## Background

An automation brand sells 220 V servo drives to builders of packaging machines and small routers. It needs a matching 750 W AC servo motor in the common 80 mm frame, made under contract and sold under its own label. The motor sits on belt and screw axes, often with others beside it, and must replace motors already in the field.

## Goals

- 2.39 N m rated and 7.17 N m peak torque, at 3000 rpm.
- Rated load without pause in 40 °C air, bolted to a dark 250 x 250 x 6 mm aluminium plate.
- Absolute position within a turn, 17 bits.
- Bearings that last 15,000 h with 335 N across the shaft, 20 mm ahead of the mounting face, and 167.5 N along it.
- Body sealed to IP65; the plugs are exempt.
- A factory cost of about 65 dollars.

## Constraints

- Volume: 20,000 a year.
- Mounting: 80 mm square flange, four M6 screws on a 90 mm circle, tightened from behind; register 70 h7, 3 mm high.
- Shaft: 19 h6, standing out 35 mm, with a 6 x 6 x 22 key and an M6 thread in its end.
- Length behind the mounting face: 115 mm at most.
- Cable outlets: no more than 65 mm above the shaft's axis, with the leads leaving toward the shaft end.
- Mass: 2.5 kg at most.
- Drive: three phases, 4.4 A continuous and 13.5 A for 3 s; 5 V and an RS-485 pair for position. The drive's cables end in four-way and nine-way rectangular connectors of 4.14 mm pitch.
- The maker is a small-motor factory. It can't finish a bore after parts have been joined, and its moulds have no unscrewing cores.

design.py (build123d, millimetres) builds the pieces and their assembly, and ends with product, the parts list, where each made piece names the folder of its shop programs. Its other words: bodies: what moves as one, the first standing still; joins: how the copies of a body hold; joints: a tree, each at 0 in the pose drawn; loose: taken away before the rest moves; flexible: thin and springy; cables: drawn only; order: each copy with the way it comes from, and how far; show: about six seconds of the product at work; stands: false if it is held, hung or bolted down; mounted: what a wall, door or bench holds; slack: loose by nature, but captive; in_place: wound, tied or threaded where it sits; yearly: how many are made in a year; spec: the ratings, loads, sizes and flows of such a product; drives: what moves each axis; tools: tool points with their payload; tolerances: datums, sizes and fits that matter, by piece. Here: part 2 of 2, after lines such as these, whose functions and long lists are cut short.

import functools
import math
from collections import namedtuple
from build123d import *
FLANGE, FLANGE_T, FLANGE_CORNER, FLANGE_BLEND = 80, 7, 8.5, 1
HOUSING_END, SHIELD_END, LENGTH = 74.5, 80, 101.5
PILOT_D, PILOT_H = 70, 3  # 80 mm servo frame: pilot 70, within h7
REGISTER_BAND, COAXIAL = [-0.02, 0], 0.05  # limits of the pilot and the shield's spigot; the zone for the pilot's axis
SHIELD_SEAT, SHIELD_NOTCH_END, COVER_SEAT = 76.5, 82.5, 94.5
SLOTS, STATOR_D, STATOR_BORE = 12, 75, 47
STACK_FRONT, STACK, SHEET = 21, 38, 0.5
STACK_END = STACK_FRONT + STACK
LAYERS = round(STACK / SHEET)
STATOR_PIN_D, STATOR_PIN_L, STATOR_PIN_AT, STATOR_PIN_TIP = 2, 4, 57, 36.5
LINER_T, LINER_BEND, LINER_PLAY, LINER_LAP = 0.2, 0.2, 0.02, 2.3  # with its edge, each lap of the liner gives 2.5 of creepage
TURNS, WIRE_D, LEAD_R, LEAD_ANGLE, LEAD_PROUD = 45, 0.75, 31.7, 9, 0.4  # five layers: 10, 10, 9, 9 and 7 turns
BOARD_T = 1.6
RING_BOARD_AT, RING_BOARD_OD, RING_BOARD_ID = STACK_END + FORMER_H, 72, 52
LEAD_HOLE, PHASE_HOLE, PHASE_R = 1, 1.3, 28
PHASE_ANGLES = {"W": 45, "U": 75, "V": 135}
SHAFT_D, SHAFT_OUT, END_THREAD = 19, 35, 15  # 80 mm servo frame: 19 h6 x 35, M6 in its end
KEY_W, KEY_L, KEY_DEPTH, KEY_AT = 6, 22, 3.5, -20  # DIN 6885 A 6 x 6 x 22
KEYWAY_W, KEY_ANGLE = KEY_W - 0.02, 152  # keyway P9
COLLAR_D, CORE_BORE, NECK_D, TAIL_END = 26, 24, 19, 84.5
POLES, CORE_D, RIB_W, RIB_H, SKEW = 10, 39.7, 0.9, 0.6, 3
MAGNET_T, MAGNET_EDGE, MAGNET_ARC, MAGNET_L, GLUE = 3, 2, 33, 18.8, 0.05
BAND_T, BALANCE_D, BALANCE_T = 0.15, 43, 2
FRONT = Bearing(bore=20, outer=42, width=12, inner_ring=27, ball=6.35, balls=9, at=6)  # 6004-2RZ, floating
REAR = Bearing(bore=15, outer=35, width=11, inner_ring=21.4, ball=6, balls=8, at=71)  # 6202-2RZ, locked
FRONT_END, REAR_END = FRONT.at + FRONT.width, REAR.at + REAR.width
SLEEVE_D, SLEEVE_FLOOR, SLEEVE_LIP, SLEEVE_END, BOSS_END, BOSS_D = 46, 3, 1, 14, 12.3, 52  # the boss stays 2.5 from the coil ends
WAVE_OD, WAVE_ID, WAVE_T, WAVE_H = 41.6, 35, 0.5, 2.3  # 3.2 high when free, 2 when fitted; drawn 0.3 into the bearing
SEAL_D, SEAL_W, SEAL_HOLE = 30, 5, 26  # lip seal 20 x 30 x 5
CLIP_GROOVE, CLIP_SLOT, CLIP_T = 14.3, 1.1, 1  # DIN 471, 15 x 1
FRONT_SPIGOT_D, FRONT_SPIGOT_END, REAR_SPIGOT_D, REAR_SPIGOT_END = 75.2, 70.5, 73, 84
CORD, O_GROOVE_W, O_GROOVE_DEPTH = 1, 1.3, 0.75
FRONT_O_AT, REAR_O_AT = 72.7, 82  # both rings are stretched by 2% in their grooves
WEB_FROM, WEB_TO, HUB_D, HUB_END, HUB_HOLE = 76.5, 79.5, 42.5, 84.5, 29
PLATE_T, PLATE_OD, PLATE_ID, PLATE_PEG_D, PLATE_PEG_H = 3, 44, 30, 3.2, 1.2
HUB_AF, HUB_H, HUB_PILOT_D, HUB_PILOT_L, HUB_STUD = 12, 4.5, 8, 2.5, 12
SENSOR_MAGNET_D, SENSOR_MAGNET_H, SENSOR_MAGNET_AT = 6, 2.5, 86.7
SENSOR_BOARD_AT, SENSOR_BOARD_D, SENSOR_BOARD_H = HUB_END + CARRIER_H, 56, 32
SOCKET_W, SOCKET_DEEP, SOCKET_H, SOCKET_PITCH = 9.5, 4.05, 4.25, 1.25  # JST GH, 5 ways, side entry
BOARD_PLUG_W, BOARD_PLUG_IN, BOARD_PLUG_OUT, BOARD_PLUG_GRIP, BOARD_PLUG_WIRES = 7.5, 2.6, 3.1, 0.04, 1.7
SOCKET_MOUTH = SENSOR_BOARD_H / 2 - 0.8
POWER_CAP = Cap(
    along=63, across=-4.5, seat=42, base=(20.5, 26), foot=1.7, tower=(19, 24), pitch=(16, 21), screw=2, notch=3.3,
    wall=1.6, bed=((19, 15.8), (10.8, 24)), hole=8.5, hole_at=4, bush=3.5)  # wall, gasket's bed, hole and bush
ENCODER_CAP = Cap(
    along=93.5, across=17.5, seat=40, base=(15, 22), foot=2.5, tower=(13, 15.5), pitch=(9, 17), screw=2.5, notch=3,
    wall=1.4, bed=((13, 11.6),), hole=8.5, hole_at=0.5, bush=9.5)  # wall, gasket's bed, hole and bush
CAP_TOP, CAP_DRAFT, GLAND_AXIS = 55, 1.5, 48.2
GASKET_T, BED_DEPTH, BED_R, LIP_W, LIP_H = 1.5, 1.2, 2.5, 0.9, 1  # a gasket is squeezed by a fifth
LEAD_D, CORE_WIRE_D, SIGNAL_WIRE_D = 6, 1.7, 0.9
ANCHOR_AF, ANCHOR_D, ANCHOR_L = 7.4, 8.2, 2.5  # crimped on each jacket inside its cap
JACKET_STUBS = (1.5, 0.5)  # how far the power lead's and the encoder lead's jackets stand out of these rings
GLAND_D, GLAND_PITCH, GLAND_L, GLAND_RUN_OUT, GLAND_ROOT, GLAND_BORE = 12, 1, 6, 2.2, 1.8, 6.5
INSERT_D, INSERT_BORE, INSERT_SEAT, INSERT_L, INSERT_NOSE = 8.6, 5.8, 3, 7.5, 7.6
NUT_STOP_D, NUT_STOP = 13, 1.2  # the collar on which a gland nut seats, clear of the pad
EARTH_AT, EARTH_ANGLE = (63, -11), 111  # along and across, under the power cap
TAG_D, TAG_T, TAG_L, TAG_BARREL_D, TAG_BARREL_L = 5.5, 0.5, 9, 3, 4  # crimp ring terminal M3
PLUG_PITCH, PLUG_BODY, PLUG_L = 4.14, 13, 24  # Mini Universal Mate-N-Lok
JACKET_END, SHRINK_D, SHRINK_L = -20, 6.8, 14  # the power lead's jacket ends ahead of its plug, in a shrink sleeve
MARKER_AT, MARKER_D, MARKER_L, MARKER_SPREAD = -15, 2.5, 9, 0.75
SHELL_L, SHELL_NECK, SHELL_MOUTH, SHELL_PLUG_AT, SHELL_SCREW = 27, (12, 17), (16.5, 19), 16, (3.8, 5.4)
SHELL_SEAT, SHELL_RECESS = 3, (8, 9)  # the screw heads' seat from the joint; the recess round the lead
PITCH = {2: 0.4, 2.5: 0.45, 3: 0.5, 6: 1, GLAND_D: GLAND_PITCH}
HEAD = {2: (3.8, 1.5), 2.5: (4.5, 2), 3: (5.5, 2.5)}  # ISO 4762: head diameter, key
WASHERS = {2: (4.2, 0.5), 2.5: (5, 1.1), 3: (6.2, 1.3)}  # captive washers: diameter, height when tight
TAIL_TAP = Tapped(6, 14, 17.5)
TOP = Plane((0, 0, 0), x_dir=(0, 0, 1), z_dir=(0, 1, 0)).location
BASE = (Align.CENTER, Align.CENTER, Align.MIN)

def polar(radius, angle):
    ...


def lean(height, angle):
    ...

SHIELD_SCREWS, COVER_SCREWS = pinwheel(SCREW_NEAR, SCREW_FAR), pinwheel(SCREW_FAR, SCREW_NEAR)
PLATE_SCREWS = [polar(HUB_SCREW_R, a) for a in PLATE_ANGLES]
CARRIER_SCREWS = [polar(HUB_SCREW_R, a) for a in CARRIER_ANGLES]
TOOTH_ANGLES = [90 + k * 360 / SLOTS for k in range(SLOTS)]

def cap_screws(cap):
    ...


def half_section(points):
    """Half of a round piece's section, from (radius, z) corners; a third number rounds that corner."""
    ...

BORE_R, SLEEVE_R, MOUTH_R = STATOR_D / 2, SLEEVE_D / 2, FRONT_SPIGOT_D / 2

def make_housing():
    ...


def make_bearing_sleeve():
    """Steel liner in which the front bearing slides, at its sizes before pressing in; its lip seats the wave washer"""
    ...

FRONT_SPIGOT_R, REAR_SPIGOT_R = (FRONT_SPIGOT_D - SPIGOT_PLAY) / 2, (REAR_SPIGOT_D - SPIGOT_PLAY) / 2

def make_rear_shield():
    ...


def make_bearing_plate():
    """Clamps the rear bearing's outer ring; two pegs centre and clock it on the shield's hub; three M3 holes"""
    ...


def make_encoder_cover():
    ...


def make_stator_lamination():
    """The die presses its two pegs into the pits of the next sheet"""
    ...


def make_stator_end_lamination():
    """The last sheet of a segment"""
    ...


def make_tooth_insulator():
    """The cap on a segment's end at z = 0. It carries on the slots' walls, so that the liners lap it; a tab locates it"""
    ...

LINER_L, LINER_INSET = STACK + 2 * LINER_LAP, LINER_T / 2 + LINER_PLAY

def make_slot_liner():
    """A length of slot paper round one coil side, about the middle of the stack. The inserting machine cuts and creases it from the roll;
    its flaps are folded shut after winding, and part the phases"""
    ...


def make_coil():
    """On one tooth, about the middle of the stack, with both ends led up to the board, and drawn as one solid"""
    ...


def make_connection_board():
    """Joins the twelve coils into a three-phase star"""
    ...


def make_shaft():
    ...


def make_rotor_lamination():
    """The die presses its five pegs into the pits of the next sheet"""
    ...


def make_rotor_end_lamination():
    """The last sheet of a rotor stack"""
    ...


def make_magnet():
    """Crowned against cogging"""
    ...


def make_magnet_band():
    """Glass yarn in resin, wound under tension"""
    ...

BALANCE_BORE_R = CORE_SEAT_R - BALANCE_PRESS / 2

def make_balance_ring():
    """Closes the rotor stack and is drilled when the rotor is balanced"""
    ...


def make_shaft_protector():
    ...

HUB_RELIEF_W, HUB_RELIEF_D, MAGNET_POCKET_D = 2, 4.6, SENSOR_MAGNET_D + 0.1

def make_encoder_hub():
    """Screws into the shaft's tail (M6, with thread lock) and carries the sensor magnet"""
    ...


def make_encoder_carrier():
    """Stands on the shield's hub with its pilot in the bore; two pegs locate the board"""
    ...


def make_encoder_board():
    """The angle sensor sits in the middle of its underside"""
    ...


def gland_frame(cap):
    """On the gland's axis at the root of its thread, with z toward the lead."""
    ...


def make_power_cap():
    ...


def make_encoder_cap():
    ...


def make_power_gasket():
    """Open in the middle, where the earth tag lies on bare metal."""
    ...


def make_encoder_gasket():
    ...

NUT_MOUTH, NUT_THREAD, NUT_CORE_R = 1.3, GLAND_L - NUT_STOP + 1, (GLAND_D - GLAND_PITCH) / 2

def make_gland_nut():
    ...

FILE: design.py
INSERT_OUTSIDE = [(INSERT_D / 2 + 0.25, 0), (INSERT_D / 2 + 0.35, INSERT_SEAT + 2), (INSERT_NOSE / 2 - 0.1, INSERT_L)]


def make_gland_insert():
    """Drawn free: the lead stretches it, and the seat and the nut's cone squeeze it"""
    with BuildPart() as insert:
        revolve(half_section([(INSERT_BORE / 2, 0), *INSERT_OUTSIDE, (INSERT_BORE / 2, INSERT_L)]), Axis.Z)
    return insert.part


# ================================================================ bought pieces
def bearing_inner(bearing):
    """The inner ring with the balls, without their cage"""
    r, land, w = bearing.bore / 2, bearing.inner_ring / 2, bearing.width
    with BuildPart() as ring:
        revolve(half_section([(r + 0.3, 0), (land, 0), (land, w), (r + 0.3, w), (r, w - 0.3), (r, 0.3)]), Axis.Z)
        with Locations((0, 0, w / 2)):
            with PolarLocations((bearing.bore + bearing.outer) / 4, bearing.balls, start_angle=10):
                Sphere(bearing.ball / 2, rotation=(0, 0, 90))
    return ring.part


def bearing_outer(bearing):
    """The outer ring with its two seals."""
    r, lip, w = bearing.outer / 2, bearing.inner_ring / 2 + 0.2, bearing.width
    land = r - (bearing.inner_ring - bearing.bore) / 2
    with BuildPart() as ring:
        revolve(half_section([(land, 0), (r - 0.3, 0), (r, 0.3), (r, w - 0.3), (r - 0.3, w), (land, w)]), Axis.Z)
        for z in (0.4, w - 1.2):
            revolve(half_section([(lip, z), (land, z), (land, z + 0.8), (lip, z + 0.8)]), Axis.Z)
        with Locations((0, 0, w / 2)):
            Torus((bearing.bore + bearing.outer) / 4, bearing.ball / 2 + 0.02, mode=Mode.SUBTRACT)
    return ring.part


def wave_edge(radius):
    wave = (WAVE_H - WAVE_T) / 2
    return Edge.make_spline([(*polar(radius, a), wave + wave * math.cos(math.radians(3 * a))) for a in range(0, 360, 10)], periodic=True)


def make_wave_washer():
    with BuildPart() as washer:
        extrude(Face.make_surface_from_curves(wave_edge(WAVE_ID / 2), wave_edge(WAVE_OD / 2)), amount=WAVE_T, dir=(0, 0, 1))
    return washer.part


def make_lip_seal():
    """The air side is z = 0; a dust lip in front, a sprung lip behind. Its rubber is drawn into seat and shaft."""
    r, h, w = FRONT.bore / 2, (SEAL_D - FRONT.bore) / 2, SEAL_W
    case = [(0.93, 0), (1.02, 0.1), (1.02, 0.9), (0.93, 1), (0.76, 1), (0.72, 0.95), (0.72, 0.28)]
    lips = [(0.3, 0.28), (0.25, 0.42), (0.3, 0.56), (0.42, 0.66), (0.36, 0.88), (0.3, 0.95), (0.23, 0.95), (-0.04, 0.72), (0.2, 0.28), (0.2, 0.2), (0, 0.1), (0, 0.04), (0.22, 0)]
    with BuildPart() as seal:
        revolve(half_section([(r + a * h, b * w) for a, b in case + lips]), Axis.Z)
    return seal.part


def make_circlip():
    inner, lug, back, gap, wide, eye = CLIP_GROOVE / 2, 3.6, 2.2, 3.3, 3.4, 1.7
    across = (gap + wide) / 2
    with BuildPart() as ring:
        with BuildSketch():
            with Locations((0, 0.2 * back)):
                Circle(inner + 0.8 * back)
            with Locations((-across, -0.6 * inner), (across, -0.6 * inner)):
                Rectangle(wide, inner + lug, align=(Align.CENTER, Align.MAX))
            Circle(inner + lug, mode=Mode.INTERSECT)
            Circle(inner, mode=Mode.SUBTRACT)
            Rectangle(gap, inner + 2 * lug, align=(Align.CENTER, Align.MAX), mode=Mode.SUBTRACT)
            down = math.sqrt((inner + lug - eye) ** 2 - across**2)
            with Locations((-across, -down), (across, -down)):
                Circle(eye / 2, mode=Mode.SUBTRACT)
        extrude(amount=CLIP_T)
    return ring.part


def make_key():
    with BuildPart() as key:
        with BuildSketch():
            SlotOverall(KEY_L, KEY_W)
        extrude(amount=KEY_W)
        chamfer(key.edges().group_by(Axis.Z)[0] + key.edges().group_by(Axis.Z)[-1], 0.3)
    return key.part


def o_ring(spigot_r):
    with BuildPart() as ring:
        Torus(spigot_r - O_GROOVE_DEPTH + CORD / 2, CORD / 2)
    return ring.part


def make_sensor_magnet():
    with BuildPart() as magnet:
        Cylinder(SENSOR_MAGNET_D / 2, SENSOR_MAGNET_H, align=BASE)
        chamfer(magnet.edges().filter_by(GeomType.CIRCLE), 0.2)
    return magnet.part


def socket_screw(d, length, washers=False):
    """ISO 4762, bearing on z = 0; with captive washers, the head stands on them."""
    head, key = HEAD[d]
    washer, high = WASHERS[d] if washers else (head, 0)
    under = [(washer / 2, 0), (washer / 2, 0.4 * high), (head / 2 + 0.1, 0.4 * high), (head / 2 + 0.1, high - 0.1), (head / 2 - 0.3, high - 0.1), (head / 2 - 0.3, high)] if washers else []
    tip = high - length
    with BuildPart() as screw:
        revolve(half_section([(0, tip), (0.38 * d, tip), (d / 2, tip + 0.12 * d), (d / 2, 0), *under, (head / 2, high), (head / 2, high + 0.9 * d), (head / 2 - 0.1 * d, high + d), (0, high + d)]), Axis.Z)
        with BuildSketch(Plane.XY.offset(high + d)):
            RegularPolygon(key / 2, 6, major_radius=False)
        extrude(amount=-0.55 * d, mode=Mode.SUBTRACT)
    return screw.part


def pan_screw(d, length, head, high, point):
    """Cross-recessed pan head, bearing on z = 0."""
    with BuildPart() as screw:
        revolve(half_section([(0, -length), (0.3 * d, -length), (d / 2, point - length), (d / 2, 0), (head / 2, 0), (head / 2, 0.45 * high), (0.29 * head, high), (0, high)]), Axis.Z)
        with BuildSketch(Plane.XY.offset(high)):
            Rectangle(0.5 * head, 0.12 * head)
            Rectangle(0.12 * head, 0.5 * head)
        extrude(amount=-0.6 * high, mode=Mode.SUBTRACT)
    return screw.part


def make_earth_tag():
    """A serrated ring with a crimp barrel along +x; the teeth aren't drawn"""
    with BuildPart() as tag:
        with BuildSketch():
            Circle(TAG_D / 2)
            Rectangle(TAG_L, TAG_BARREL_D - 0.4, align=(Align.MIN, Align.CENTER))
            Circle(3.2 / 2, mode=Mode.SUBTRACT)
        extrude(amount=TAG_T)
        with BuildSketch(Plane.YZ.offset(TAG_L)):
            with Locations((0, TAG_BARREL_D / 2 + 0.05)):
                Circle(TAG_BARREL_D / 2)
                Circle(CORE_WIRE_D / 2, mode=Mode.SUBTRACT)
        extrude(amount=-TAG_BARREL_L)
    return tag.part


def make_anchor_ring():
    """As crimped on a lead that runs along x. It can't pass the gland's bore, so a pull on the lead ends at the cap's wall"""
    with BuildPart() as ring:
        with BuildSketch(Plane.YZ):
            RegularPolygon(ANCHOR_AF / 2, 6, major_radius=False, rotation=30)
            Circle(ANCHOR_D / 2, mode=Mode.INTERSECT)
            Circle(LEAD_D / 2, mode=Mode.SUBTRACT)
        extrude(amount=ANCHOR_L)
    return ring.part


def make_stator_pin():
    """Slotted spring pin, as fitted, from z = 0 up. It stands in a segment's back slot and clocks the stator"""
    wall = STATOR_PIN_D / 5
    with BuildPart() as pin:
        Cylinder(STATOR_PIN_D / 2, STATOR_PIN_L, align=BASE)
        chamfer(pin.edges().filter_by(GeomType.CIRCLE), wall / 2)
        Hole(STATOR_PIN_D / 2 - wall)
        Box(STATOR_PIN_D, 0.25, STATOR_PIN_L, align=(Align.MIN, Align.CENTER, Align.MIN), mode=Mode.SUBTRACT)
    return pin.part


def make_board_socket():
    """On the board's face, z = 0, with its mouth at y = 0, facing +y."""
    with BuildPart() as socket:
        Box(SOCKET_W, SOCKET_DEEP, SOCKET_H, align=(Align.CENTER, Align.MAX, Align.MIN))
        with Locations((0, 0, 0.5)):
            Box(BOARD_PLUG_W, BOARD_PLUG_IN, SOCKET_H - 1.5, align=(Align.CENTER, Align.MAX, Align.MIN), mode=Mode.SUBTRACT)
    return socket.part


def make_board_plug():
    """Without its latch"""
    with BuildPart() as plug:
        with Locations((0, 0, 0.5)):
            Box(BOARD_PLUG_W + BOARD_PLUG_GRIP, BOARD_PLUG_IN, SOCKET_H - 1.5, align=(Align.CENTER, Align.MAX, Align.MIN))
        with Locations((0, 0, 0.1)):
            Box(BOARD_PLUG_W, BOARD_PLUG_OUT, SOCKET_H - 0.1, align=(Align.CENTER, Align.MIN, Align.MIN))
    return plug.part


PIN_FROM, PIN_STOP = 3, 10


def plug_ways(rows):
    return [((i - (rows - 1) / 2) * PLUG_PITCH, (j - (rows - 1) / 2) * PLUG_PITCH) for j in range(rows) for i in range(rows)]


def plug_side(rows):
    return rows * PLUG_PITCH + 1.4


def lead_plug(rows):
    """A square plug along +x from its wire face, with a silo for each way and a latch on top"""
    side = plug_side(rows)
    with BuildPart() as plug:
        with BuildSketch(Plane.YZ):
            RectangleRounded(side, side, 0.6)
        extrude(amount=PLUG_BODY)
        with BuildSketch(Plane.YZ.offset(PLUG_BODY)):
            with Locations(*plug_ways(rows)):
                RectangleRounded(3.7, 3.7, 0.7)
        extrude(amount=PLUG_L - PLUG_BODY)
        with BuildSketch(Plane.XZ):
            top = side / 2
            Polygon((10, top), (12, top), (12, top + 1.2), (19, top + 1.2), (19, top + 0.3), (21, top + 1.4), (21, top + 2.2), (5, top + 2.2), (5, top + 1.2), (10, top + 1.2), align=None)
        extrude(amount=1.7, both=True)
        for start, end, d in ((0, PIN_STOP, 2.8), (PIN_STOP, PIN_STOP + 2, 1.6), (PIN_STOP + 2, PLUG_L, 2.6)):
            with BuildSketch(Plane.YZ.offset(start)):
                with Locations(*plug_ways(rows)):
                    Circle(d / 2)
            extrude(amount=end - start, mode=Mode.SUBTRACT)
    return plug.part


def make_crimp_pin():
    """Along z: crimp barrel, lances that latch behind the cavity's neck, and the contact."""
    with BuildPart() as pin:
        revolve(half_section([(0, PIN_FROM), (1.1, PIN_FROM), (1.1, PIN_STOP), (0.65, PIN_STOP), (0.65, PIN_STOP + 2.05), (1.15, PIN_STOP + 2.05), (0.5, PIN_STOP + 5), (0.5, PLUG_L - 2), (0, PLUG_L - 1.5)]), Axis.Z)
    return pin.part


def sleeve(outer, inner, length):
    """On a lead or core that runs along x."""
    with BuildPart() as tube:
        with BuildSketch(Plane.YZ):
            Circle(outer / 2)
            Circle(inner / 2, mode=Mode.SUBTRACT)
        extrude(amount=length)
    return tube.part


def shell_half(screw_hole, sunk):
    """Half of the clamp shell, on the -y side; it grips the jacket and the plug's body."""
    with BuildPart() as half:
        for x, size in ((0, SHELL_NECK), (7, SHELL_NECK), (SHELL_PLUG_AT, SHELL_MOUTH), (SHELL_L, SHELL_MOUTH)):
            with BuildSketch(Plane.YZ.offset(x)):
                RectangleRounded(*size, 0.8)
        loft(ruled=True)
        for x, size in ((7, (7, 12)), (SHELL_PLUG_AT, (12.5, 12.5))):
            with BuildSketch(Plane.YZ.offset(x)):
                Rectangle(*size)
        loft(mode=Mode.SUBTRACT)
        with BuildSketch(Plane.YZ.offset(SHELL_PLUG_AT)):
            Rectangle(plug_side(3), plug_side(3))
        extrude(amount=SHELL_L, mode=Mode.SUBTRACT)
        with BuildSketch(Plane.YZ):
            Circle(LEAD_D / 2)
        extrude(amount=8, mode=Mode.SUBTRACT)
        with BuildSketch(Plane.YZ):
            RectangleRounded(*SHELL_RECESS, 1.5)
        extrude(amount=1, mode=Mode.SUBTRACT)
        with Locations((SHELL_L, 0, 0)):
            Box(18, 4, 30, mode=Mode.SUBTRACT)
            Box(7, 30, 7, mode=Mode.SUBTRACT)
        split(bisect_by=Plane.XZ)
        with Locations(Plane.XZ.offset(SHELL_NECK[0] / 2)):
            with Locations((SHELL_SCREW[0], SHELL_SCREW[1]), (SHELL_SCREW[0], -SHELL_SCREW[1])):
                if sunk:
                    CounterBoreHole(screw_hole / 2, 2.2, SHELL_NECK[0] / 2 - SHELL_SEAT)
                else:
                    Hole(screw_hole / 2)
    return half.part


# ================================================================ where things stand
MOTOR = Plane((0, 0, FLANGE / 2), x_dir=(0, 1, 0), z_dir=(1, 0, 0)).location
ROTOR = MOTOR * Rot(0, 0, KEY_ANGLE)
ABOVE = MOTOR * TOP
FLIP = Rot(180, 0, 0)
POWER_PLUG = Pos(122, 62, plug_side(2) / 2)
SHELL = Pos(-10.5, 82, 59) * Rot(0, -2, 6)
ENCODER_PLUG = SHELL * Pos(SHELL_PLUG_AT, 0, 0)
SOCKET = MOTOR * Pos(ENCODER_CAP.across, SOCKET_MOUTH, SENSOR_BOARD_AT + BOARD_T)
TAG = ABOVE * Pos(*EARTH_AT, POWER_CAP.seat - BED_DEPTH) * Rot(0, 0, EARTH_ANGLE)
CAPS = (POWER_CAP, ENCODER_CAP)
SIGNAL_WAYS = [plug_ways(3)[k] for k in (3, 5, 1, 7, 4)]  # 5 V, 0 V, data A, data B, shield


def cap_place(cap):
    return ABOVE * Pos(cap.along, cap.across, cap.seat)


def gland_place(cap):
    return cap_place(cap) * gland_frame(cap)


def anchor_place(cap):
    """On the lead's axis at the inside of the cap's front wall, with x toward the rear."""
    level = GLAND_AXIS - cap.seat
    return cap_place(cap) * Pos(cap.wall - cap.tower[0] / 2 + lean(level + ANCHOR_D / 2, CAP_DRAFT), 0, level)


def pin_places(plug, ways):
    return [plug * Pos(0, y, z) * Rot(0, 90, 0) for y, z in ways]


if __name__ == "__main__":
    stator_lamination, insulator, coil = make_stator_lamination(), make_tooth_insulator(), make_coil()
    stator_end, rotor_end, liner, anchor = make_stator_end_lamination(), make_rotor_end_lamination(), make_slot_liner(), make_anchor_ring()
    rotor_lamination, magnet, balance_ring = make_rotor_lamination(), make_magnet(), make_balance_ring()
    nut, insert, pin = make_gland_nut(), make_gland_insert(), make_crimp_pin()
    shield_screw, cover_screw, plate_screw = socket_screw(3, 10, True), socket_screw(3, 20, True), socket_screw(3, 18, True)
    board_screw, power_screw, encoder_screw = socket_screw(2.5, 16, True), socket_screw(2, 5, True), socket_screw(2.5, 6)
    shell_screw = pan_screw(2.2, 6.5, 4.2, 1.8, 1.7)
    marker, shrink_sleeve = sleeve(MARKER_D, CORE_WIRE_D, MARKER_L), sleeve(SHRINK_D, LEAD_D, SHRINK_L)
    teeth = [MOTOR * Rot(0, 0, a) for a in TOOTH_ANGLES]
    rows = [ROTOR * Pos(0, 0, STACK_FRONT + k * STACK / 2) * Rot(0, 0, k * SKEW) for k in range(2)]
    assembly = Compound(children=[
        MOTOR * make_housing(),  # Housing-1
        MOTOR * make_rear_shield(),  # Rear shield-1
        MOTOR * make_encoder_cover(),  # Encoder cover-1
        MOTOR * Pos(0, 0, SLEEVE_FLOOR) * make_bearing_sleeve(),  # Bearing sleeve-1
        MOTOR * Pos(0, 0, SLEEVE_FLOOR + SLEEVE_LIP) * make_wave_washer(),  # Wave washer-1
        MOTOR * Pos(0, 0, -PILOT_H) * make_lip_seal(),  # Lip seal-1
        MOTOR * Pos(0, 0, FRONT.at) * bearing_outer(FRONT),  # Front bearing outer ring-1
        MOTOR * Pos(0, 0, FRONT.at) * bearing_inner(FRONT),  # Front bearing inner ring-1
        MOTOR * Pos(0, 0, REAR.at) * bearing_outer(REAR),  # Rear bearing outer ring-1
        MOTOR * Pos(0, 0, REAR.at) * bearing_inner(REAR),  # Rear bearing inner ring-1
        MOTOR * Pos(0, 0, REAR.at - PLATE_T) * make_bearing_plate(),  # Bearing plate-1
        *[MOTOR * Pos(x, y, HUB_END) * plate_screw for x, y in PLATE_SCREWS],  # Plate screw
        MOTOR * Pos(0, 0, FRONT_O_AT) * o_ring(FRONT_SPIGOT_R),  # Housing O-ring-1
        MOTOR * Pos(0, 0, REAR_O_AT) * o_ring(REAR_SPIGOT_R),  # Cover O-ring-1
        *[MOTOR * Pos(x, y, SHIELD_SEAT) * shield_screw for x, y in SHIELD_SCREWS],  # Shield screw
        *[MOTOR * Pos(x, y, COVER_SEAT) * cover_screw for x, y in COVER_SCREWS],  # Cover screw
        *[tooth * Pos(0, 0, STACK_FRONT + k * SHEET) * stator_lamination for tooth in teeth for k in range(LAYERS - 1)],  # Stator lamination
        *[tooth * Pos(0, 0, STACK_END - SHEET) * stator_end for tooth in teeth],  # Stator end lamination
        *[tooth * end * insulator for tooth in teeth for end in (Pos(0, 0, STACK_FRONT) * FLIP, Pos(0, 0, STACK_END))],  # Tooth insulator
        *[tooth * Pos(0, 0, STACK_FRONT + STACK / 2) * side * liner for tooth in teeth for side in (Location(), FLIP)],  # Slot liner
        *[tooth * Pos(0, 0, STACK_FRONT + STACK / 2) * coil for tooth in teeth],  # Coil
        MOTOR * Pos(0, 0, RING_BOARD_AT) * make_connection_board(),  # Connection board-1
        ABOVE * Pos(STATOR_PIN_AT, 0, STATOR_PIN_TIP) * make_stator_pin(),  # Stator pin-1
        ROTOR * make_shaft(),  # Shaft-1
        ROTOR * Plane((SHAFT_D / 2 - KEY_DEPTH, 0, KEY_AT), x_dir=(0, 0, 1), z_dir=(1, 0, 0)).location * make_key(),  # Key-1
        ROTOR * make_shaft_protector(),  # Shaft protector-1
        *[row * Pos(0, 0, k * SHEET) * rotor_lamination for row in rows for k in range(LAYERS // 2 - 1)],  # Rotor lamination
        *[row * Pos(0, 0, STACK / 2 - SHEET) * rotor_end for row in rows],  # Rotor end lamination
        *[row * Rot(0, 0, k * 360 / POLES) * Pos(0, 0, (STACK / 2 - MAGNET_L) / 2) * magnet for row in rows for k in range(POLES)],  # Magnet
        ROTOR * Pos(0, 0, STACK_FRONT + GLUE) * make_magnet_band(),  # Magnet band-1
        *[ROTOR * Pos(0, 0, z) * FLIP * balance_ring for z in (STACK_FRONT, STACK_END + BALANCE_T)],  # Balance ring
        ROTOR * Pos(0, 0, REAR_END) * make_circlip(),  # Circlip-1

        ROTOR * Pos(0, 0, TAIL_END) * make_encoder_hub(),  # Encoder hub-1
        ROTOR * Pos(0, 0, SENSOR_MAGNET_AT) * make_sensor_magnet(),  # Sensor magnet-1
        MOTOR * Pos(0, 0, HUB_END) * make_encoder_carrier(),  # Encoder carrier-1
        MOTOR * Pos(0, 0, SENSOR_BOARD_AT) * make_encoder_board(),  # Encoder board-1
        *[MOTOR * Pos(x, y, SENSOR_BOARD_AT + BOARD_T) * board_screw for x, y in CARRIER_SCREWS],  # Board screw
        SOCKET * make_board_socket(),  # Board socket-1
        SOCKET * make_board_plug(),  # Board plug-1
        TAG * make_earth_tag(),  # Earth tag-1
        TAG * Pos(0, 0, TAG_T) * pan_screw(3, 5, 5.6, 2.4, 0.4),  # Earth screw-1
        *[anchor_place(cap) * anchor for cap in CAPS],  # Anchor ring
        cap_place(POWER_CAP) * Pos(0, 0, -BED_DEPTH) * make_power_gasket(),  # Power gasket-1
        cap_place(POWER_CAP) * make_power_cap(),  # Power cap-1
        *[ABOVE * Pos(x, y, POWER_CAP.seat + POWER_CAP.foot) * power_screw for x, y in cap_screws(POWER_CAP)],  # Power cap screw
        cap_place(ENCODER_CAP) * Pos(0, 0, -BED_DEPTH) * make_encoder_gasket(),  # Encoder gasket-1
        cap_place(ENCODER_CAP) * make_encoder_cap(),  # Encoder cap-1
        *[ABOVE * Pos(x, y, ENCODER_CAP.seat + ENCODER_CAP.foot) * encoder_screw for x, y in cap_screws(ENCODER_CAP)],  # Encoder cap screw
        *[gland_place(cap) * Pos(0, 0, GLAND_L - INSERT_SEAT) * insert for cap in CAPS],  # Gland insert
        *[gland_place(cap) * Pos(0, 0, NUT_STOP) * nut for cap in CAPS],  # Gland nut
        POWER_PLUG * lead_plug(2),  # Power plug-1
        ENCODER_PLUG * lead_plug(3),  # Encoder plug-1
        *[place * pin for place in pin_places(POWER_PLUG, plug_ways(2)) + pin_places(ENCODER_PLUG, SIGNAL_WAYS)],  # Crimp pin
        *[POWER_PLUG * Pos(MARKER_AT, MARKER_SPREAD * y, MARKER_SPREAD * z) * marker for y, z in plug_ways(2)],  # Marker sleeve
        *[end * Pos(-SHRINK_L, 0, 0) * shrink_sleeve for end in (POWER_PLUG * Pos(JACKET_END, 0, 0), SHELL)],  # Shrink sleeve
        SHELL * shell_half(2.4, True),  # Shell lid-1
        SHELL * FLIP * shell_half(1.7, False),  # Shell base-1
        *[SHELL * Pos(SHELL_SCREW[0], -SHELL_SEAT, side * SHELL_SCREW[1]) * Rot(90, 0, 0) * shell_screw for side in (-1, 1)],  # Shell screw
    ])


# ================================================================ product
def copies(name, count, first=1):
    return [f"{name}-{k}" for k in range(first, first + count)]


def point(place, *at):
    return [round(v, 3) for v in (place * Pos(*at)).position]


def way(place, *along):
    return [round(v, 4) for v in ((place * Pos(*along)).position - place.position).normalized()]


def stop(place, at, along):
    """A point of a cable's way, and its direction there."""
    return ["encoder plug" if place in (SHELL, ENCODER_PLUG) else "frame", point(place, *at), way(place, *along)]


WORLD = Location()
FORWARD, BACK, UP = [-1, 0, 0], [1, 0, 0], [0, 0, 1]
STATOR_STACKS = [[*copies("Stator lamination", LAYERS - 1, 1 + k * (LAYERS - 1)), f"Stator end lamination-{k + 1}"] for k in range(SLOTS)]
ROTOR_STACKS = [[*copies("Rotor lamination", LAYERS // 2 - 1, 1 + k * (LAYERS // 2 - 1)), f"Rotor end lamination-{k + 1}"] for k in range(2)]
MAGNET_ROWS = [copies("Magnet", POLES, 1 + k * POLES) for k in range(2)]
FORMERS = [copies("Tooth insulator", 2, 1 + 2 * k) for k in range(SLOTS)]
LINERS = [copies("Slot liner", 2, 1 + 2 * k) for k in range(SLOTS)]
COILS = copies("Coil", SLOTS)
PINS = copies("Crimp pin", 4 + len(SIGNAL_WAYS))


def put(names, side=BACK, travel=10, **more):
    return {"put": [names] if isinstance(names, str) else names, "from": side, "travel": travel, **more}


def stacked(names):
    """The die stacks the sheets as it blanks them."""
    return [{"put": names[:1]}, *[put(name, travel=2) for name in names[1:]]]


def segment(k):
    return {"group": f"segment {k + 1}", "steps": [
        *stacked(STATOR_STACKS[k]), put(FORMERS[k][0], FORWARD, 5), put(FORMERS[k][1], BACK, 5), put(LINERS[k], BACK, 50), {"put": [COILS[k]], "in_place": "wound"}]}


def rotor_row(k):
    magnets = [put(name, way(ROTOR, *polar(1, k * SKEW + i * 360 / POLES), 0), 5) for i, name in enumerate(MAGNET_ROWS[k])]
    return [{"group": f"rotor stack {k + 1}", "steps": stacked(ROTOR_STACKS[k])}, put(f"@rotor stack {k + 1}", BACK, 65), *magnets]


def thread(d, male, start, end):
    return {"male": male, "d": d, "pitch": PITCH[d], "from": [0, 0, start], "to": [0, 0, end]}


def sems(d, length):
    return {"bought": f"socket head screw M{d}x{length} with captive washers (SEMS), 8.8, nickel plated", "material": "steel", "finish": "nickel", "threads": [thread(d, True, 0, WASHERS[d][1] - length)]}


def gland_thread(cap):
    return [{"male": True, "d": GLAND_D, "pitch": GLAND_PITCH, "from": point(gland_frame(cap), 0, 0, GLAND_RUN_OUT), "to": point(gland_frame(cap), 0, 0, GLAND_L)}]


def made(folder, material, finish, **more):
    return {"folder": folder, "material": material, "finish": finish, **more}


def lead(d, finish, *stops):
    return {"d": d, "finish": finish, "through": list(stops)}


POWER_GLAND, ENCODER_GLAND = gland_place(POWER_CAP), gland_place(ENCODER_CAP)
OUT, AHEAD = (0, 0, 1), (1, 0, 0)
CORES = {"U": "red plastic", "V": "blue plastic", "W": "black plastic", "earth": "green-yellow plastic"}
SIGNALS = ["red plastic", "black plastic", "blue plastic", "white plastic", "grey plastic"]


POWER_END, ENCODER_END = [anchor_place(cap) * Pos(ANCHOR_L + stub, 0, 0) for cap, stub in zip(CAPS, JACKET_STUBS)]  # where the jackets end
CORE_LAY, CORE_BEND = CORE_WIRE_D / 2 + 0.05, 3.2 * CORE_WIRE_D
# Each phase: its place in the jacket (across, up), its place in the bush (across, behind the middle), and its way over the board (radius, angle).
PHASE_WAYS = {
    "W": ((1, -1), (1.8, 1.5), [(31, 83), (30, 63)]),
    "U": ((-1, 1), (0, 2), [(28.3, 88)]),
    "V": ((-1, -1), (-1.8, 1.5), [(30.3, 111)]),
}


def phase_core(phase):
    """Uncut from the jacket's end, through the bushed hole and in an arch over the coils' solder joints, to its hole in the board."""
    (side, up), (across, behind), over = PHASE_WAYS[phase]
    x, z, level = POWER_CAP.across + across, POWER_CAP.along + POWER_CAP.hole_at + behind, GLAND_AXIS + up * CORE_LAY
    face, angle = RING_BOARD_AT + BOARD_T, PHASE_ANGLES[phase]
    turn, down = math.copysign(90, angle - 90), (0, -1, 0)
    return lead(
        CORE_WIRE_D, CORES[phase],
        stop(POWER_END, (0, side * CORE_LAY, up * CORE_LAY), AHEAD), stop(MOTOR, (POWER_CAP.across + side * CORE_LAY, level, z - CORE_BEND), OUT),
        stop(MOTOR, (x, level - CORE_BEND, z), down), stop(MOTOR, (x, BORE_R, z), down),
        *[stop(MOTOR, (*polar(r, a), face + 2.5), (*polar(1, a + 1.1 * turn), 0)) for r, a in over],
        stop(MOTOR, (*polar(PHASE_R, angle), face + CORE_WIRE_D / 2), (*polar(1, angle + 1.1 * turn), -0.4)))


def earth_core():
    """Loops beside the phases under the cap. It has more slack than they have, so it is the last core to go taut, and it lets the cap be lifted off its screw."""
    room = cap_place(POWER_CAP)
    return lead(
        CORE_WIRE_D, CORES["earth"],
        stop(POWER_END, (0, CORE_LAY, CORE_LAY), AHEAD), stop(room, (0.2, 1.8, 8.1), (1.6, 1, 0.5)), stop(room, (1.1, 8.7, 3.2), (-1, 0.1, -1)),
        stop(TAG, (TAG_L, 0, TAG_BARREL_D / 2), (-1, 0, 0)), stop(TAG, (TAG_L - TAG_BARREL_L, 0, TAG_BARREL_D / 2), (-1, 0, 0)))


def plug_core(colour, y, z):
    """From the jacket's end, through its marker sleeve, to its pin."""
    stages = [(JACKET_END, 0.5), (MARKER_AT, MARKER_SPREAD), (MARKER_AT + MARKER_L, MARKER_SPREAD), (0, 1), (PIN_FROM, 1)]
    return lead(CORE_WIRE_D, colour, *[stop(POWER_PLUG, (x, spread * y, spread * z), AHEAD) for x, spread in stages])


def signal_core(k):
    """From the jacket's end, through the cap and the cover's hole, to the board's plug; a loop lets the cover come off."""
    x, z = ENCODER_CAP.across - (k - 2) * SIGNAL_WIRE_D, SENSOR_BOARD_AT + BOARD_T + BOARD_PLUG_WIRES
    bend, turn, plug = 3.2 * SIGNAL_WIRE_D, SHIELD_END + 6, SOCKET_MOUTH + BOARD_PLUG_OUT
    down, forward = (0, -1, 0), (0, 0, -1)
    loop = [(4, z, down), (3, z - bend, forward), (3, turn, forward), (2, turn - bend, down), (1, turn, OUT)]
    fanned = [(1, z - bend, OUT), (0, z, down)]
    return lead(
        SIGNAL_WIRE_D, SIGNALS[k],
        stop(ENCODER_END, (0, x - ENCODER_CAP.across, 0), AHEAD), stop(MOTOR, (x, GLAND_AXIS - 3.4, z), down),
        *[stop(MOTOR, (x, plug + bends * bend, at), heading) for bends, at, heading in loop],
        *[stop(MOTOR, (ENCODER_CAP.across - (k - 2) * SOCKET_PITCH, plug + bends * bend, at), heading) for bends, at, heading in fanned])


def shell_core(colour, y, z):
    return lead(SIGNAL_WIRE_D, colour, stop(SHELL, (7, y / 2.5, z / 2.5), AHEAD), stop(ENCODER_PLUG, (-0.5, y, z), AHEAD), stop(ENCODER_PLUG, (PIN_FROM, y, z), AHEAD))


FRONT_BEARING = {"bought": "deep groove ball bearing 6004-2RZ, 20 x 42 x 12", "material": "bearing steel 100Cr6", "finish": "bright steel"}
REAR_BEARING = {"bought": "deep groove ball bearing 6202-2RZ, 15 x 35 x 11", "material": "bearing steel 100Cr6", "finish": "bright steel"}

product = {
    "name": "80 mm AC servo motor, 750 W",
    "yearly": 20000,
    "pieces": {
        "Housing": made("housing", "aluminium A380", "black paint"),  # the mounting face and the pilot's rim are masked and stay bright
        "Rear shield": made("rear_shield", "aluminium A380", "black paint"),
        "Encoder cover": made("encoder_cover", "aluminium A380", "black paint"),
        "Bearing sleeve": made("bearing_sleeve", "steel C45", "bright steel"),
        "Bearing plate": made("bearing_plate", "structural steel S355", "zinc steel"),
        "Stator lamination": made("stator_lamination", "electrical steel M400-50A", "grey steel"),
        "Stator end lamination": made("stator_end_lamination", "electrical steel M400-50A", "grey steel"),
        "Tooth insulator": made("tooth_insulator", "PBT-GF30 V0", "#e8dcc0 plastic"),
        "Connection board": made("connection_board", "FR4", "green"),
        "Shaft": made("shaft", "steel C45", "bright steel", threads=[thread(6, False, -SHAFT_OUT, END_THREAD - SHAFT_OUT), thread(6, False, TAIL_END - HUB_PILOT_L, TAIL_END - TAIL_TAP.thread)]),
        "Rotor lamination": made("rotor_lamination", "electrical steel M400-50A", "grey steel"),
        "Rotor end lamination": made("rotor_end_lamination", "electrical steel M400-50A", "grey steel"),
        "Balance ring": made("balance_ring", "brass C360", "brass"),
        "Shaft protector": made("shaft_protector", "LDPE", "#dcdcda plastic", flexible=True),
        "Encoder hub": made("encoder_hub", "brass C360", "brass", threads=[thread(6, True, -HUB_PILOT_L - HUB_RELIEF_W, -HUB_STUD)]),
        "Encoder carrier": made("encoder_carrier", "PBT-GF30", "black plastic"),
        "Encoder board": made("encoder_board", "FR4", "green"),
        "Power cap": made("power_cap", "PA6-GF30 V0", "black plastic", threads=gland_thread(POWER_CAP)),
        "Encoder cap": made("encoder_cap", "PA6-GF30 V0", "black plastic", threads=gland_thread(ENCODER_CAP)),
        "Power gasket": made("power_gasket", "rubber NBR", "black rubber"),
        "Encoder gasket": made("encoder_gasket", "rubber NBR", "black rubber"),
        "Gland nut": made("gland_nut", "PA6-GF30 V0", "black plastic", threads=[thread(GLAND_D, False, NUT_MOUTH, NUT_THREAD)]),
        "Gland insert": made("gland_insert", "rubber NBR", "black rubber"),
        "Coil": {"bought": f"enamelled copper wire {WIRE_D} mm, class F, {TURNS} turns, 220 V 4.4 A motor winding", "material": "copper", "finish": "copper", "grams": 20},
        "Slot liner": {"bought": f"slot insulation paper NMN {LINER_T} mm, class F, from a roll {LINER_L:g} wide", "material": "aramid paper", "finish": "#f1ead2 plastic", "grams": 0.25, "flexible": True},
        "Magnet": {"bought": "neodymium arc magnet N42SH, 3 x 12.4 x 18.8", "material": "neodymium", "finish": "nickel", "grams": 4.6},  # north and south outward in turn
        "Magnet band": {"bought": "glass yarn banding tape 0.15 mm, resin impregnated", "material": "glass fibre", "finish": "#d9c98a plastic", "grams": 1.5},
        "Sensor magnet": {"bought": "neodymium encoder magnet N35SH, 6 x 2.5, magnetised across its diameter", "material": "neodymium", "finish": "nickel", "grams": 0.5},
        "Front bearing outer ring": {**FRONT_BEARING, "grams": 38},
        "Front bearing inner ring": {**FRONT_BEARING, "grams": 31},
        "Rear bearing outer ring": {**REAR_BEARING, "grams": 25},
        "Rear bearing inner ring": {**REAR_BEARING, "grams": 20},
        "Wave washer": {"bought": "wave spring washer for bearing 6004, 41.6 x 35 x 0.5, 3.2 high, 75 N at 2", "material": "spring steel", "finish": "bright steel", "grams": 1.6, "flexible": True},
        "Lip seal": {"bought": "rotary shaft seal 20 x 30 x 5, type AS, fkm", "material": "rubber", "finish": "black rubber", "grams": 4},
        "Circlip": {"bought": "shaft circlip DIN 471 15 x 1, groove 14.3 x 1.1", "material": "spring steel", "finish": "blackened spring steel", "grams": 0.7},
        "Key": {"bought": "parallel key DIN6885 A 6 x 6 x 22, steel C45", "material": "steel C45", "finish": "bright steel", "grams": 5.8},
        "Housing O-ring": {"bought": "ORING 72x1"},
        "Cover O-ring": {"bought": "ORING 70x1"},
        "Shield screw": sems(3, 10),
        "Cover screw": sems(3, 20),
        "Power cap screw": sems(2, 5),
        "Encoder cap screw": {"bought": "ISO4762 M2.5x6", "finish": "nickel"},  # with thread lock
        "Plate screw": sems(3, 18),  # 0.6 N m, with thread lock
        "Board screw": sems(2.5, 16),
        "Earth screw": {"bought": "ISO7045 M3x5"},
        "Earth tag": {"bought": "serrated crimp ring terminal M3 for 0.75 mm2, bare", "material": "brass, tinned", "finish": "tinned", "grams": 0.3},
        "Anchor ring": {"bought": "crimp ring for 6 mm cable, 2.5 long, holds 100 N", "material": "brass, tinned", "finish": "tinned", "grams": 0.4},
        "Stator pin": {"bought": "slotted spring pin ISO 8752 2 x 4, heavy duty", "material": "spring steel", "finish": "oiled spring steel", "grams": 0.06, "flexible": True},
        "Board socket": {"bought": "JST GH header SM05B-GHS-TB, 5 ways, 1 A, 105 C", "material": "PA6", "finish": "#efe8d4 plastic", "grams": 0.2},
        "Board plug": {"bought": "JST GH plug GHR-05V-S with crimp contacts for cores to 1.0 mm, 5 ways, keyed, 1 A, 105 C", "material": "PBT", "finish": "white plastic", "grams": 0.15},
        "Power plug": {"bought": "Mini Universal Mate-N-Lok plug 172167-1, 4 ways, 600 V 9 A", "material": "PA6", "finish": "white plastic", "grams": 1.6},
        "Encoder plug": {"bought": "Mini Universal Mate-N-Lok plug 172169-1, 9 ways", "material": "PA6", "finish": "white plastic", "grams": 3.2},
        "Crimp pin": {"bought": "Mini Universal Mate-N-Lok crimp pin, tinned, 9 A", "material": "brass", "finish": "tinned", "grams": 0.15, "flexible": True},
        "Marker sleeve": {"bought": "wire marker sleeve for 0.75 mm2", "material": "PVC", "finish": "white plastic", "grams": 0.03},
        "Shrink sleeve": {"bought": "heat-shrink sleeve 9.5, shrunk on 6", "material": "polyolefin", "finish": "black rubber", "grams": 0.15},
        "Shell lid": {"bought": "cable clamp shell for 9-way plug, lid", "material": "PA6", "finish": "black plastic", "grams": 1.7},
        "Shell base": {"bought": "cable clamp shell for 9-way plug, base", "material": "PA6", "finish": "black plastic", "grams": 1.7},
        "Shell screw": {"bought": "TAPPING 2.2x6.5", "finish": "blackened steel"},
    },
    "bodies": {
        "frame": ["Housing-1"],
        "rotor": ["Shaft-1", "Key-1", *ROTOR_STACKS[0], *ROTOR_STACKS[1], *MAGNET_ROWS[0], *MAGNET_ROWS[1], "Magnet band-1", "Balance ring-1", "Balance ring-2",
                  "Front bearing inner ring-1", "Rear bearing inner ring-1", "Circlip-1", "Encoder hub-1", "Sensor magnet-1"],
        "protector": ["Shaft protector-1"],
        "encoder plug": ["Encoder plug-1", *PINS[4:], "Shell lid-1", "Shell base-1", *copies("Shell screw", 2), "Shrink sleeve-2"],
    },
    "joins": [
        *[[a, b, "press"] for stack in STATOR_STACKS + ROTOR_STACKS for a, b in zip(stack, stack[1:])],  # interlocked in the die
        *[[STATOR_STACKS[k - 1][LAYERS // 2], STATOR_STACKS[k][LAYERS // 2], "weld"] for k in range(SLOTS)],  # a laser seam down each joint, over all its sheets, in a ring clamp
        *[[stack[LAYERS // 2], "Housing-1", "glue"] for stack in STATOR_STACKS],  # the whole ring is shrunk in, with retaining compound on every sheet
        *[[former, end, "glue"] for stack, pair in zip(STATOR_STACKS, FORMERS) for former, end in zip(pair, (stack[0], stack[-1]))],  # resin impregnates the whole wound stator
        *[[winding, name, "tie"] for winding, formers, liners in zip(COILS, FORMERS, LINERS) for name in formers + liners],
        *[[winding, "Connection board-1", "solder"] for winding in COILS],
        *[[name, "Shaft-1", "press"] for name in ROTOR_STACKS[0] + ROTOR_STACKS[1]],
        *[["Magnet band-1", name, "tie"] for row in MAGNET_ROWS for name in row],  # each magnet is also glued to all sheets of its stack
        *[[name, "Shaft-1", "press"] for name in ("Balance ring-1", "Balance ring-2", "Front bearing inner ring-1", "Rear bearing inner ring-1", "Key-1")],
        ["Circlip-1", "Shaft-1", "snap"],
        ["Bearing sleeve-1", "Housing-1", "press"],
        ["Stator pin-1", "Housing-1", "press"],
        ["Lip seal-1", "Housing-1", "press"],
        ["Sensor magnet-1", "Encoder hub-1", "glue"],
        ["Board socket-1", "Encoder board-1", "solder"],
        ["Board plug-1", "Board socket-1", "press"],
        *[[name, "Power plug-1" if k < 4 else "Encoder plug-1", "snap"] for k, name in enumerate(PINS)],
        ["Encoder plug-1", "Shell base-1", "clamp"],  # between base and lid
    ],
    "tolerances": {
        "Housing": {"features": [
            {"at": [0, 0, -PILOT_H / 2], "d": PILOT_D, "size": REGISTER_BAND, "position": COAXIAL},
            {"at": [0, 0, STACK_FRONT + STACK / 2], "d": STATOR_D, "size": "H7"},
        ]},
        "Rear shield": {"features": [{"at": [FRONT_SPIGOT_R, 0, (FRONT_SPIGOT_END + FRONT_O_AT) / 2], "size": REGISTER_BAND}]},
        "Balance ring": {"features": [{"at": [BALANCE_BORE_R, 0, BALANCE_T / 2], "size": "H7"}]},  # the brass keeps its grip on the hot rotor
    },
    "joints": [
        {"name": "shaft", "type": "hinge", "on": "frame", "moves": "rotor", "at": point(MOTOR, 0, 0, 0), "axis": FORWARD},
        {"name": "protector", "type": "slide", "on": "rotor", "moves": "protector", "at": point(MOTOR, 0, 0, -SHAFT_OUT), "axis": FORWARD, "range": [0, 45], "loose": True},
        # No joint of the motor: the plug hangs on its lead, which bends along its whole length
        {"name": "encoder plug", "type": "ball", "on": "frame", "moves": "encoder plug", "at": point(SHELL, 0, 0, 0), "axis": way(SHELL, 1, 0, 0), "range": [-10, 10], "slack": True},
    ],
    "drives": [{"joint": "shaft", "by": ["Coil-1", "Magnet-1"], "rated": 2.39, "peak": 7.17, "speed": 18000, "brake": False}],  # all twelve coils on all twenty magnets
    "tools": [{"on": "Shaft-1", "at": point(MOTOR, 0, 0, KEY_AT), "payload_kg": 34}],
    # Power: three phases from the drive, 220 V, 4.4 A rated and 13.5 A for 3 s, through the 4-way plug and the power lead (4 x 0.75 mm2, FEP cores)
    #   to the connection board and the twelve coils; the earth core is crimped in a ring terminal, on its own screw in the housing.
    #   The motor is never on the mains: fuse, current limit and overload trip are in the drive.
    # Winding: 0.78 ohm a phase at 20 C and 36 V per 1000 rpm; with the magnets at 100 C, 2.6 N m at 4.4 A and 7.5 N m at 13.5 A, before 0.07 of drag.
    #   At 750 W it loses 55 W in the copper and 22 W in iron, seal and bearings: on a 250 x 250 x 6 plate the body rises 60 K at most, the winding 75 K.
    # Encoder: 5 V, 60 mA from the drive, and an RS-485 pair back to it, through the 9-way plug and the shielded lead (FEP cores) to the encoder board.
    #   Its chips bear 125 C and its plug 105 C; its controller reports its own temperature, and the drive trips at 105 C.
    # The motor has no brake, fan or stop button: the drive's safe torque-off input cuts the phases.
    "cables": [
        lead(LEAD_D, "black rubber", stop(POWER_END, (0, 0, 0), (-1, 0, 0)), stop(POWER_GLAND, (0, 0, 13), OUT),
             stop(WORLD, (16, 5, 89.5), (-0.7, 0.7, -0.05)), stop(WORLD, (8.5, 23, 86.5), (-0.1, 0.95, -0.3)), stop(WORLD, (8.5, 42, 78.5), (0, 0.85, -0.5)),
             stop(WORLD, (8.5, 64, 57.5), (0.1, 0.65, -0.75)), stop(WORLD, (25, 74, 41), (0.9, 0.1, -0.4)), stop(WORLD, (60, 70, 16), (0.8, -0.2, -0.55)),
             stop(POWER_PLUG, (JACKET_END - SHRINK_L, 0, 0), AHEAD), stop(POWER_PLUG, (JACKET_END, 0, 0), AHEAD)),
        lead(LEAD_D, "black rubber", stop(ENCODER_END, (0, 0, 0), (-1, 0, 0)), stop(ENCODER_GLAND, (0, 0, 12), OUT),
             stop(WORLD, (53, 25.5, 85), (-0.85, 0.5, -0.27)), stop(WORLD, (24, 42.5, 72), (-0.87, 0.33, -0.37)), stop(WORLD, (0, 46, 65.5), (-1, 0, -0.1)),
             stop(WORLD, (-36, 43, 64), (-1, 0, -0.1)), stop(WORLD, (-55, 62, 58), (0, 1, -0.2)), stop(WORLD, (-37, 80, 57.5), (1, 0.05, 0.05)),
             stop(SHELL, (-SHRINK_L, 0, 0), AHEAD), stop(SHELL, (7, 0, 0), AHEAD)),
        *[phase_core(phase) for phase in PHASE_ANGLES],
        earth_core(),
        *[plug_core(colour, *at) for colour, at in zip(CORES.values(), plug_ways(2))],
        *[signal_core(k) for k in range(len(SIGNALS))],
        *[shell_core(colour, *at) for colour, at in zip(SIGNALS, SIGNAL_WAYS)],
    ],
    "order": [
        {"put": ["Housing-1"]},
        put("Bearing sleeve-1", BACK, 75),  # a 42.01 plug gauge must then slide to the end of its bore
        put("Stator pin-1", UP, 8),
        {"group": "stator", "steps": [
            *[step for k in range(SLOTS) for step in (segment(k), put(f"@segment {k + 1}", BACK, 56))],
            put("Connection board-1"),
        ]},
        put("@stator", BACK, 65),  # into the housing at 150 C
        put("Power gasket-1", UP, 8),
        put("Earth tag-1", UP, 5),
        put("Earth screw-1", UP, 8),
        put("Anchor ring-1", UP, 8),  # crimped on the lead, behind nut, insert and cap
        {"group": "power outlet", "steps": [{"put": ["Power cap-1"]}, put("Gland insert-1", FORWARD, 5), put("Gland nut-1", FORWARD, 10)]},
        put("@power outlet", UP, 15),  # the phases go down the bush with it, and are soldered to the board from the open rear
        put(copies("Power cap screw", 4), UP, 18),
        put("Wave washer-1", BACK, 75),
        {"group": "rotor and shield", "steps": [
            {"put": ["Shaft-1"]},
            put("Balance ring-1", BACK, 65),
            *rotor_row(0),
            *rotor_row(1),
            put("Balance ring-2", BACK, 30),
            {"put": ["Magnet band-1"], "in_place": "wound"},
            put(["Front bearing inner ring-1", "Front bearing outer ring-1"], FORWARD, 55),
            {"group": "shield", "steps": [
                {"put": ["Rear shield-1"]},
                put(["Rear bearing inner ring-1", "Rear bearing outer ring-1"], FORWARD, 15),
                put("Bearing plate-1", FORWARD, 8),
                put(copies("Plate screw", 3), BACK, 18),
                put("Housing O-ring-1", FORWARD, 5),
                put("Cover O-ring-1", BACK, 5),
            ]},
            put("@shield", BACK, 20),  # pressed on by the bearing's inner ring, through the hub's hole
            put("Circlip-1", BACK, 5),
        ]},
        put("@rotor and shield", BACK, 112),  # on a guide, against the magnets' pull
        put(copies("Shield screw", 4), BACK, 12),
        put("Lip seal-1", FORWARD, 40),
        put("Encoder hub-1", BACK, 12),
        put("Sensor magnet-1", BACK, 5),
        put("Encoder carrier-1", BACK, 8),
        {"group": "encoder", "steps": [{"put": ["Encoder board-1"]}, put("Board socket-1", BACK, 5)]},
        put("@encoder", BACK, 5),
        put(copies("Board screw", 2), BACK, 18),
        put("Board plug-1", UP, 6),  # its contacts are latched in once the lead is through gland, cap, gasket and cover
        put("Encoder cover-1", BACK, 22),
        put(copies("Cover screw", 4), BACK, 24),
        put("Encoder gasket-1", UP, 12),
        put("Anchor ring-2", UP, 8),
        {"group": "encoder outlet", "steps": [{"put": ["Encoder cap-1"]}, put("Gland insert-2", FORWARD, 5), put("Gland nut-2", FORWARD, 10)]},
        put("@encoder outlet", UP, 15),
        put(copies("Encoder cap screw", 4), UP, 18),
        put("Shrink sleeve-1", BACK, 15),
        put(copies("Marker sleeve", 4), BACK, 10),
        {"group": "power connector", "steps": [{"put": ["Power plug-1"]}, put(PINS[:4], FORWARD, 24)]},
        put("@power connector", BACK, 10),
        put("Shrink sleeve-2", way(SHELL, 1, 0, 0), 15),
        {"group": "encoder connector", "steps": [
            {"put": ["Encoder plug-1"]}, put(PINS[4:], way(SHELL, -1, 0, 0), 24),
            put("Shell base-1", way(SHELL, 0, 1, 0), 10), put("Shell lid-1", way(SHELL, 0, -1, 0), 10), put(copies("Shell screw", 2), way(SHELL, 0, -1, 0), 10)]},
        put("@encoder connector", UP, 10),
        put("Key-1", way(ROTOR, 1, 0, 0), 6),
        put("Shaft protector-1", FORWARD, 35),
    ],
    "show": [
        {"move": {"protector": 45}, "seconds": 1},
        {"move": {"shaft": 90}, "seconds": 0.6},
        {"move": {"shaft": -90}, "seconds": 0.8},
        {"move": {"shaft": 180}, "seconds": 0.8},
        {"move": {"shaft": 1440}, "seconds": 2.8, "steady": True},
    ],
    "stands": False,  # bolted to the machine by its flange
    "mounted": ["Housing-1"],
    "spec": {
        "grams": 2220,
        "volts": 220, "watts": 750, "ip": 65,
        "mates": [["Housing-1", "PCD 90"], ["Shaft-1", "M6"]],
        "loads": [
            {"on": "Shaft-1", "newtons": 335, "way": [0, 0, -1], "at": point(MOTOR, 0, 0, KEY_AT)},
            {"on": "Shaft-1", "newtons": 167.5, "way": BACK, "at": point(MOTOR, 0, 0, -SHAFT_OUT)},
            {"joint": "shaft", "newton_metres": 7.17},
        ],
    },
}
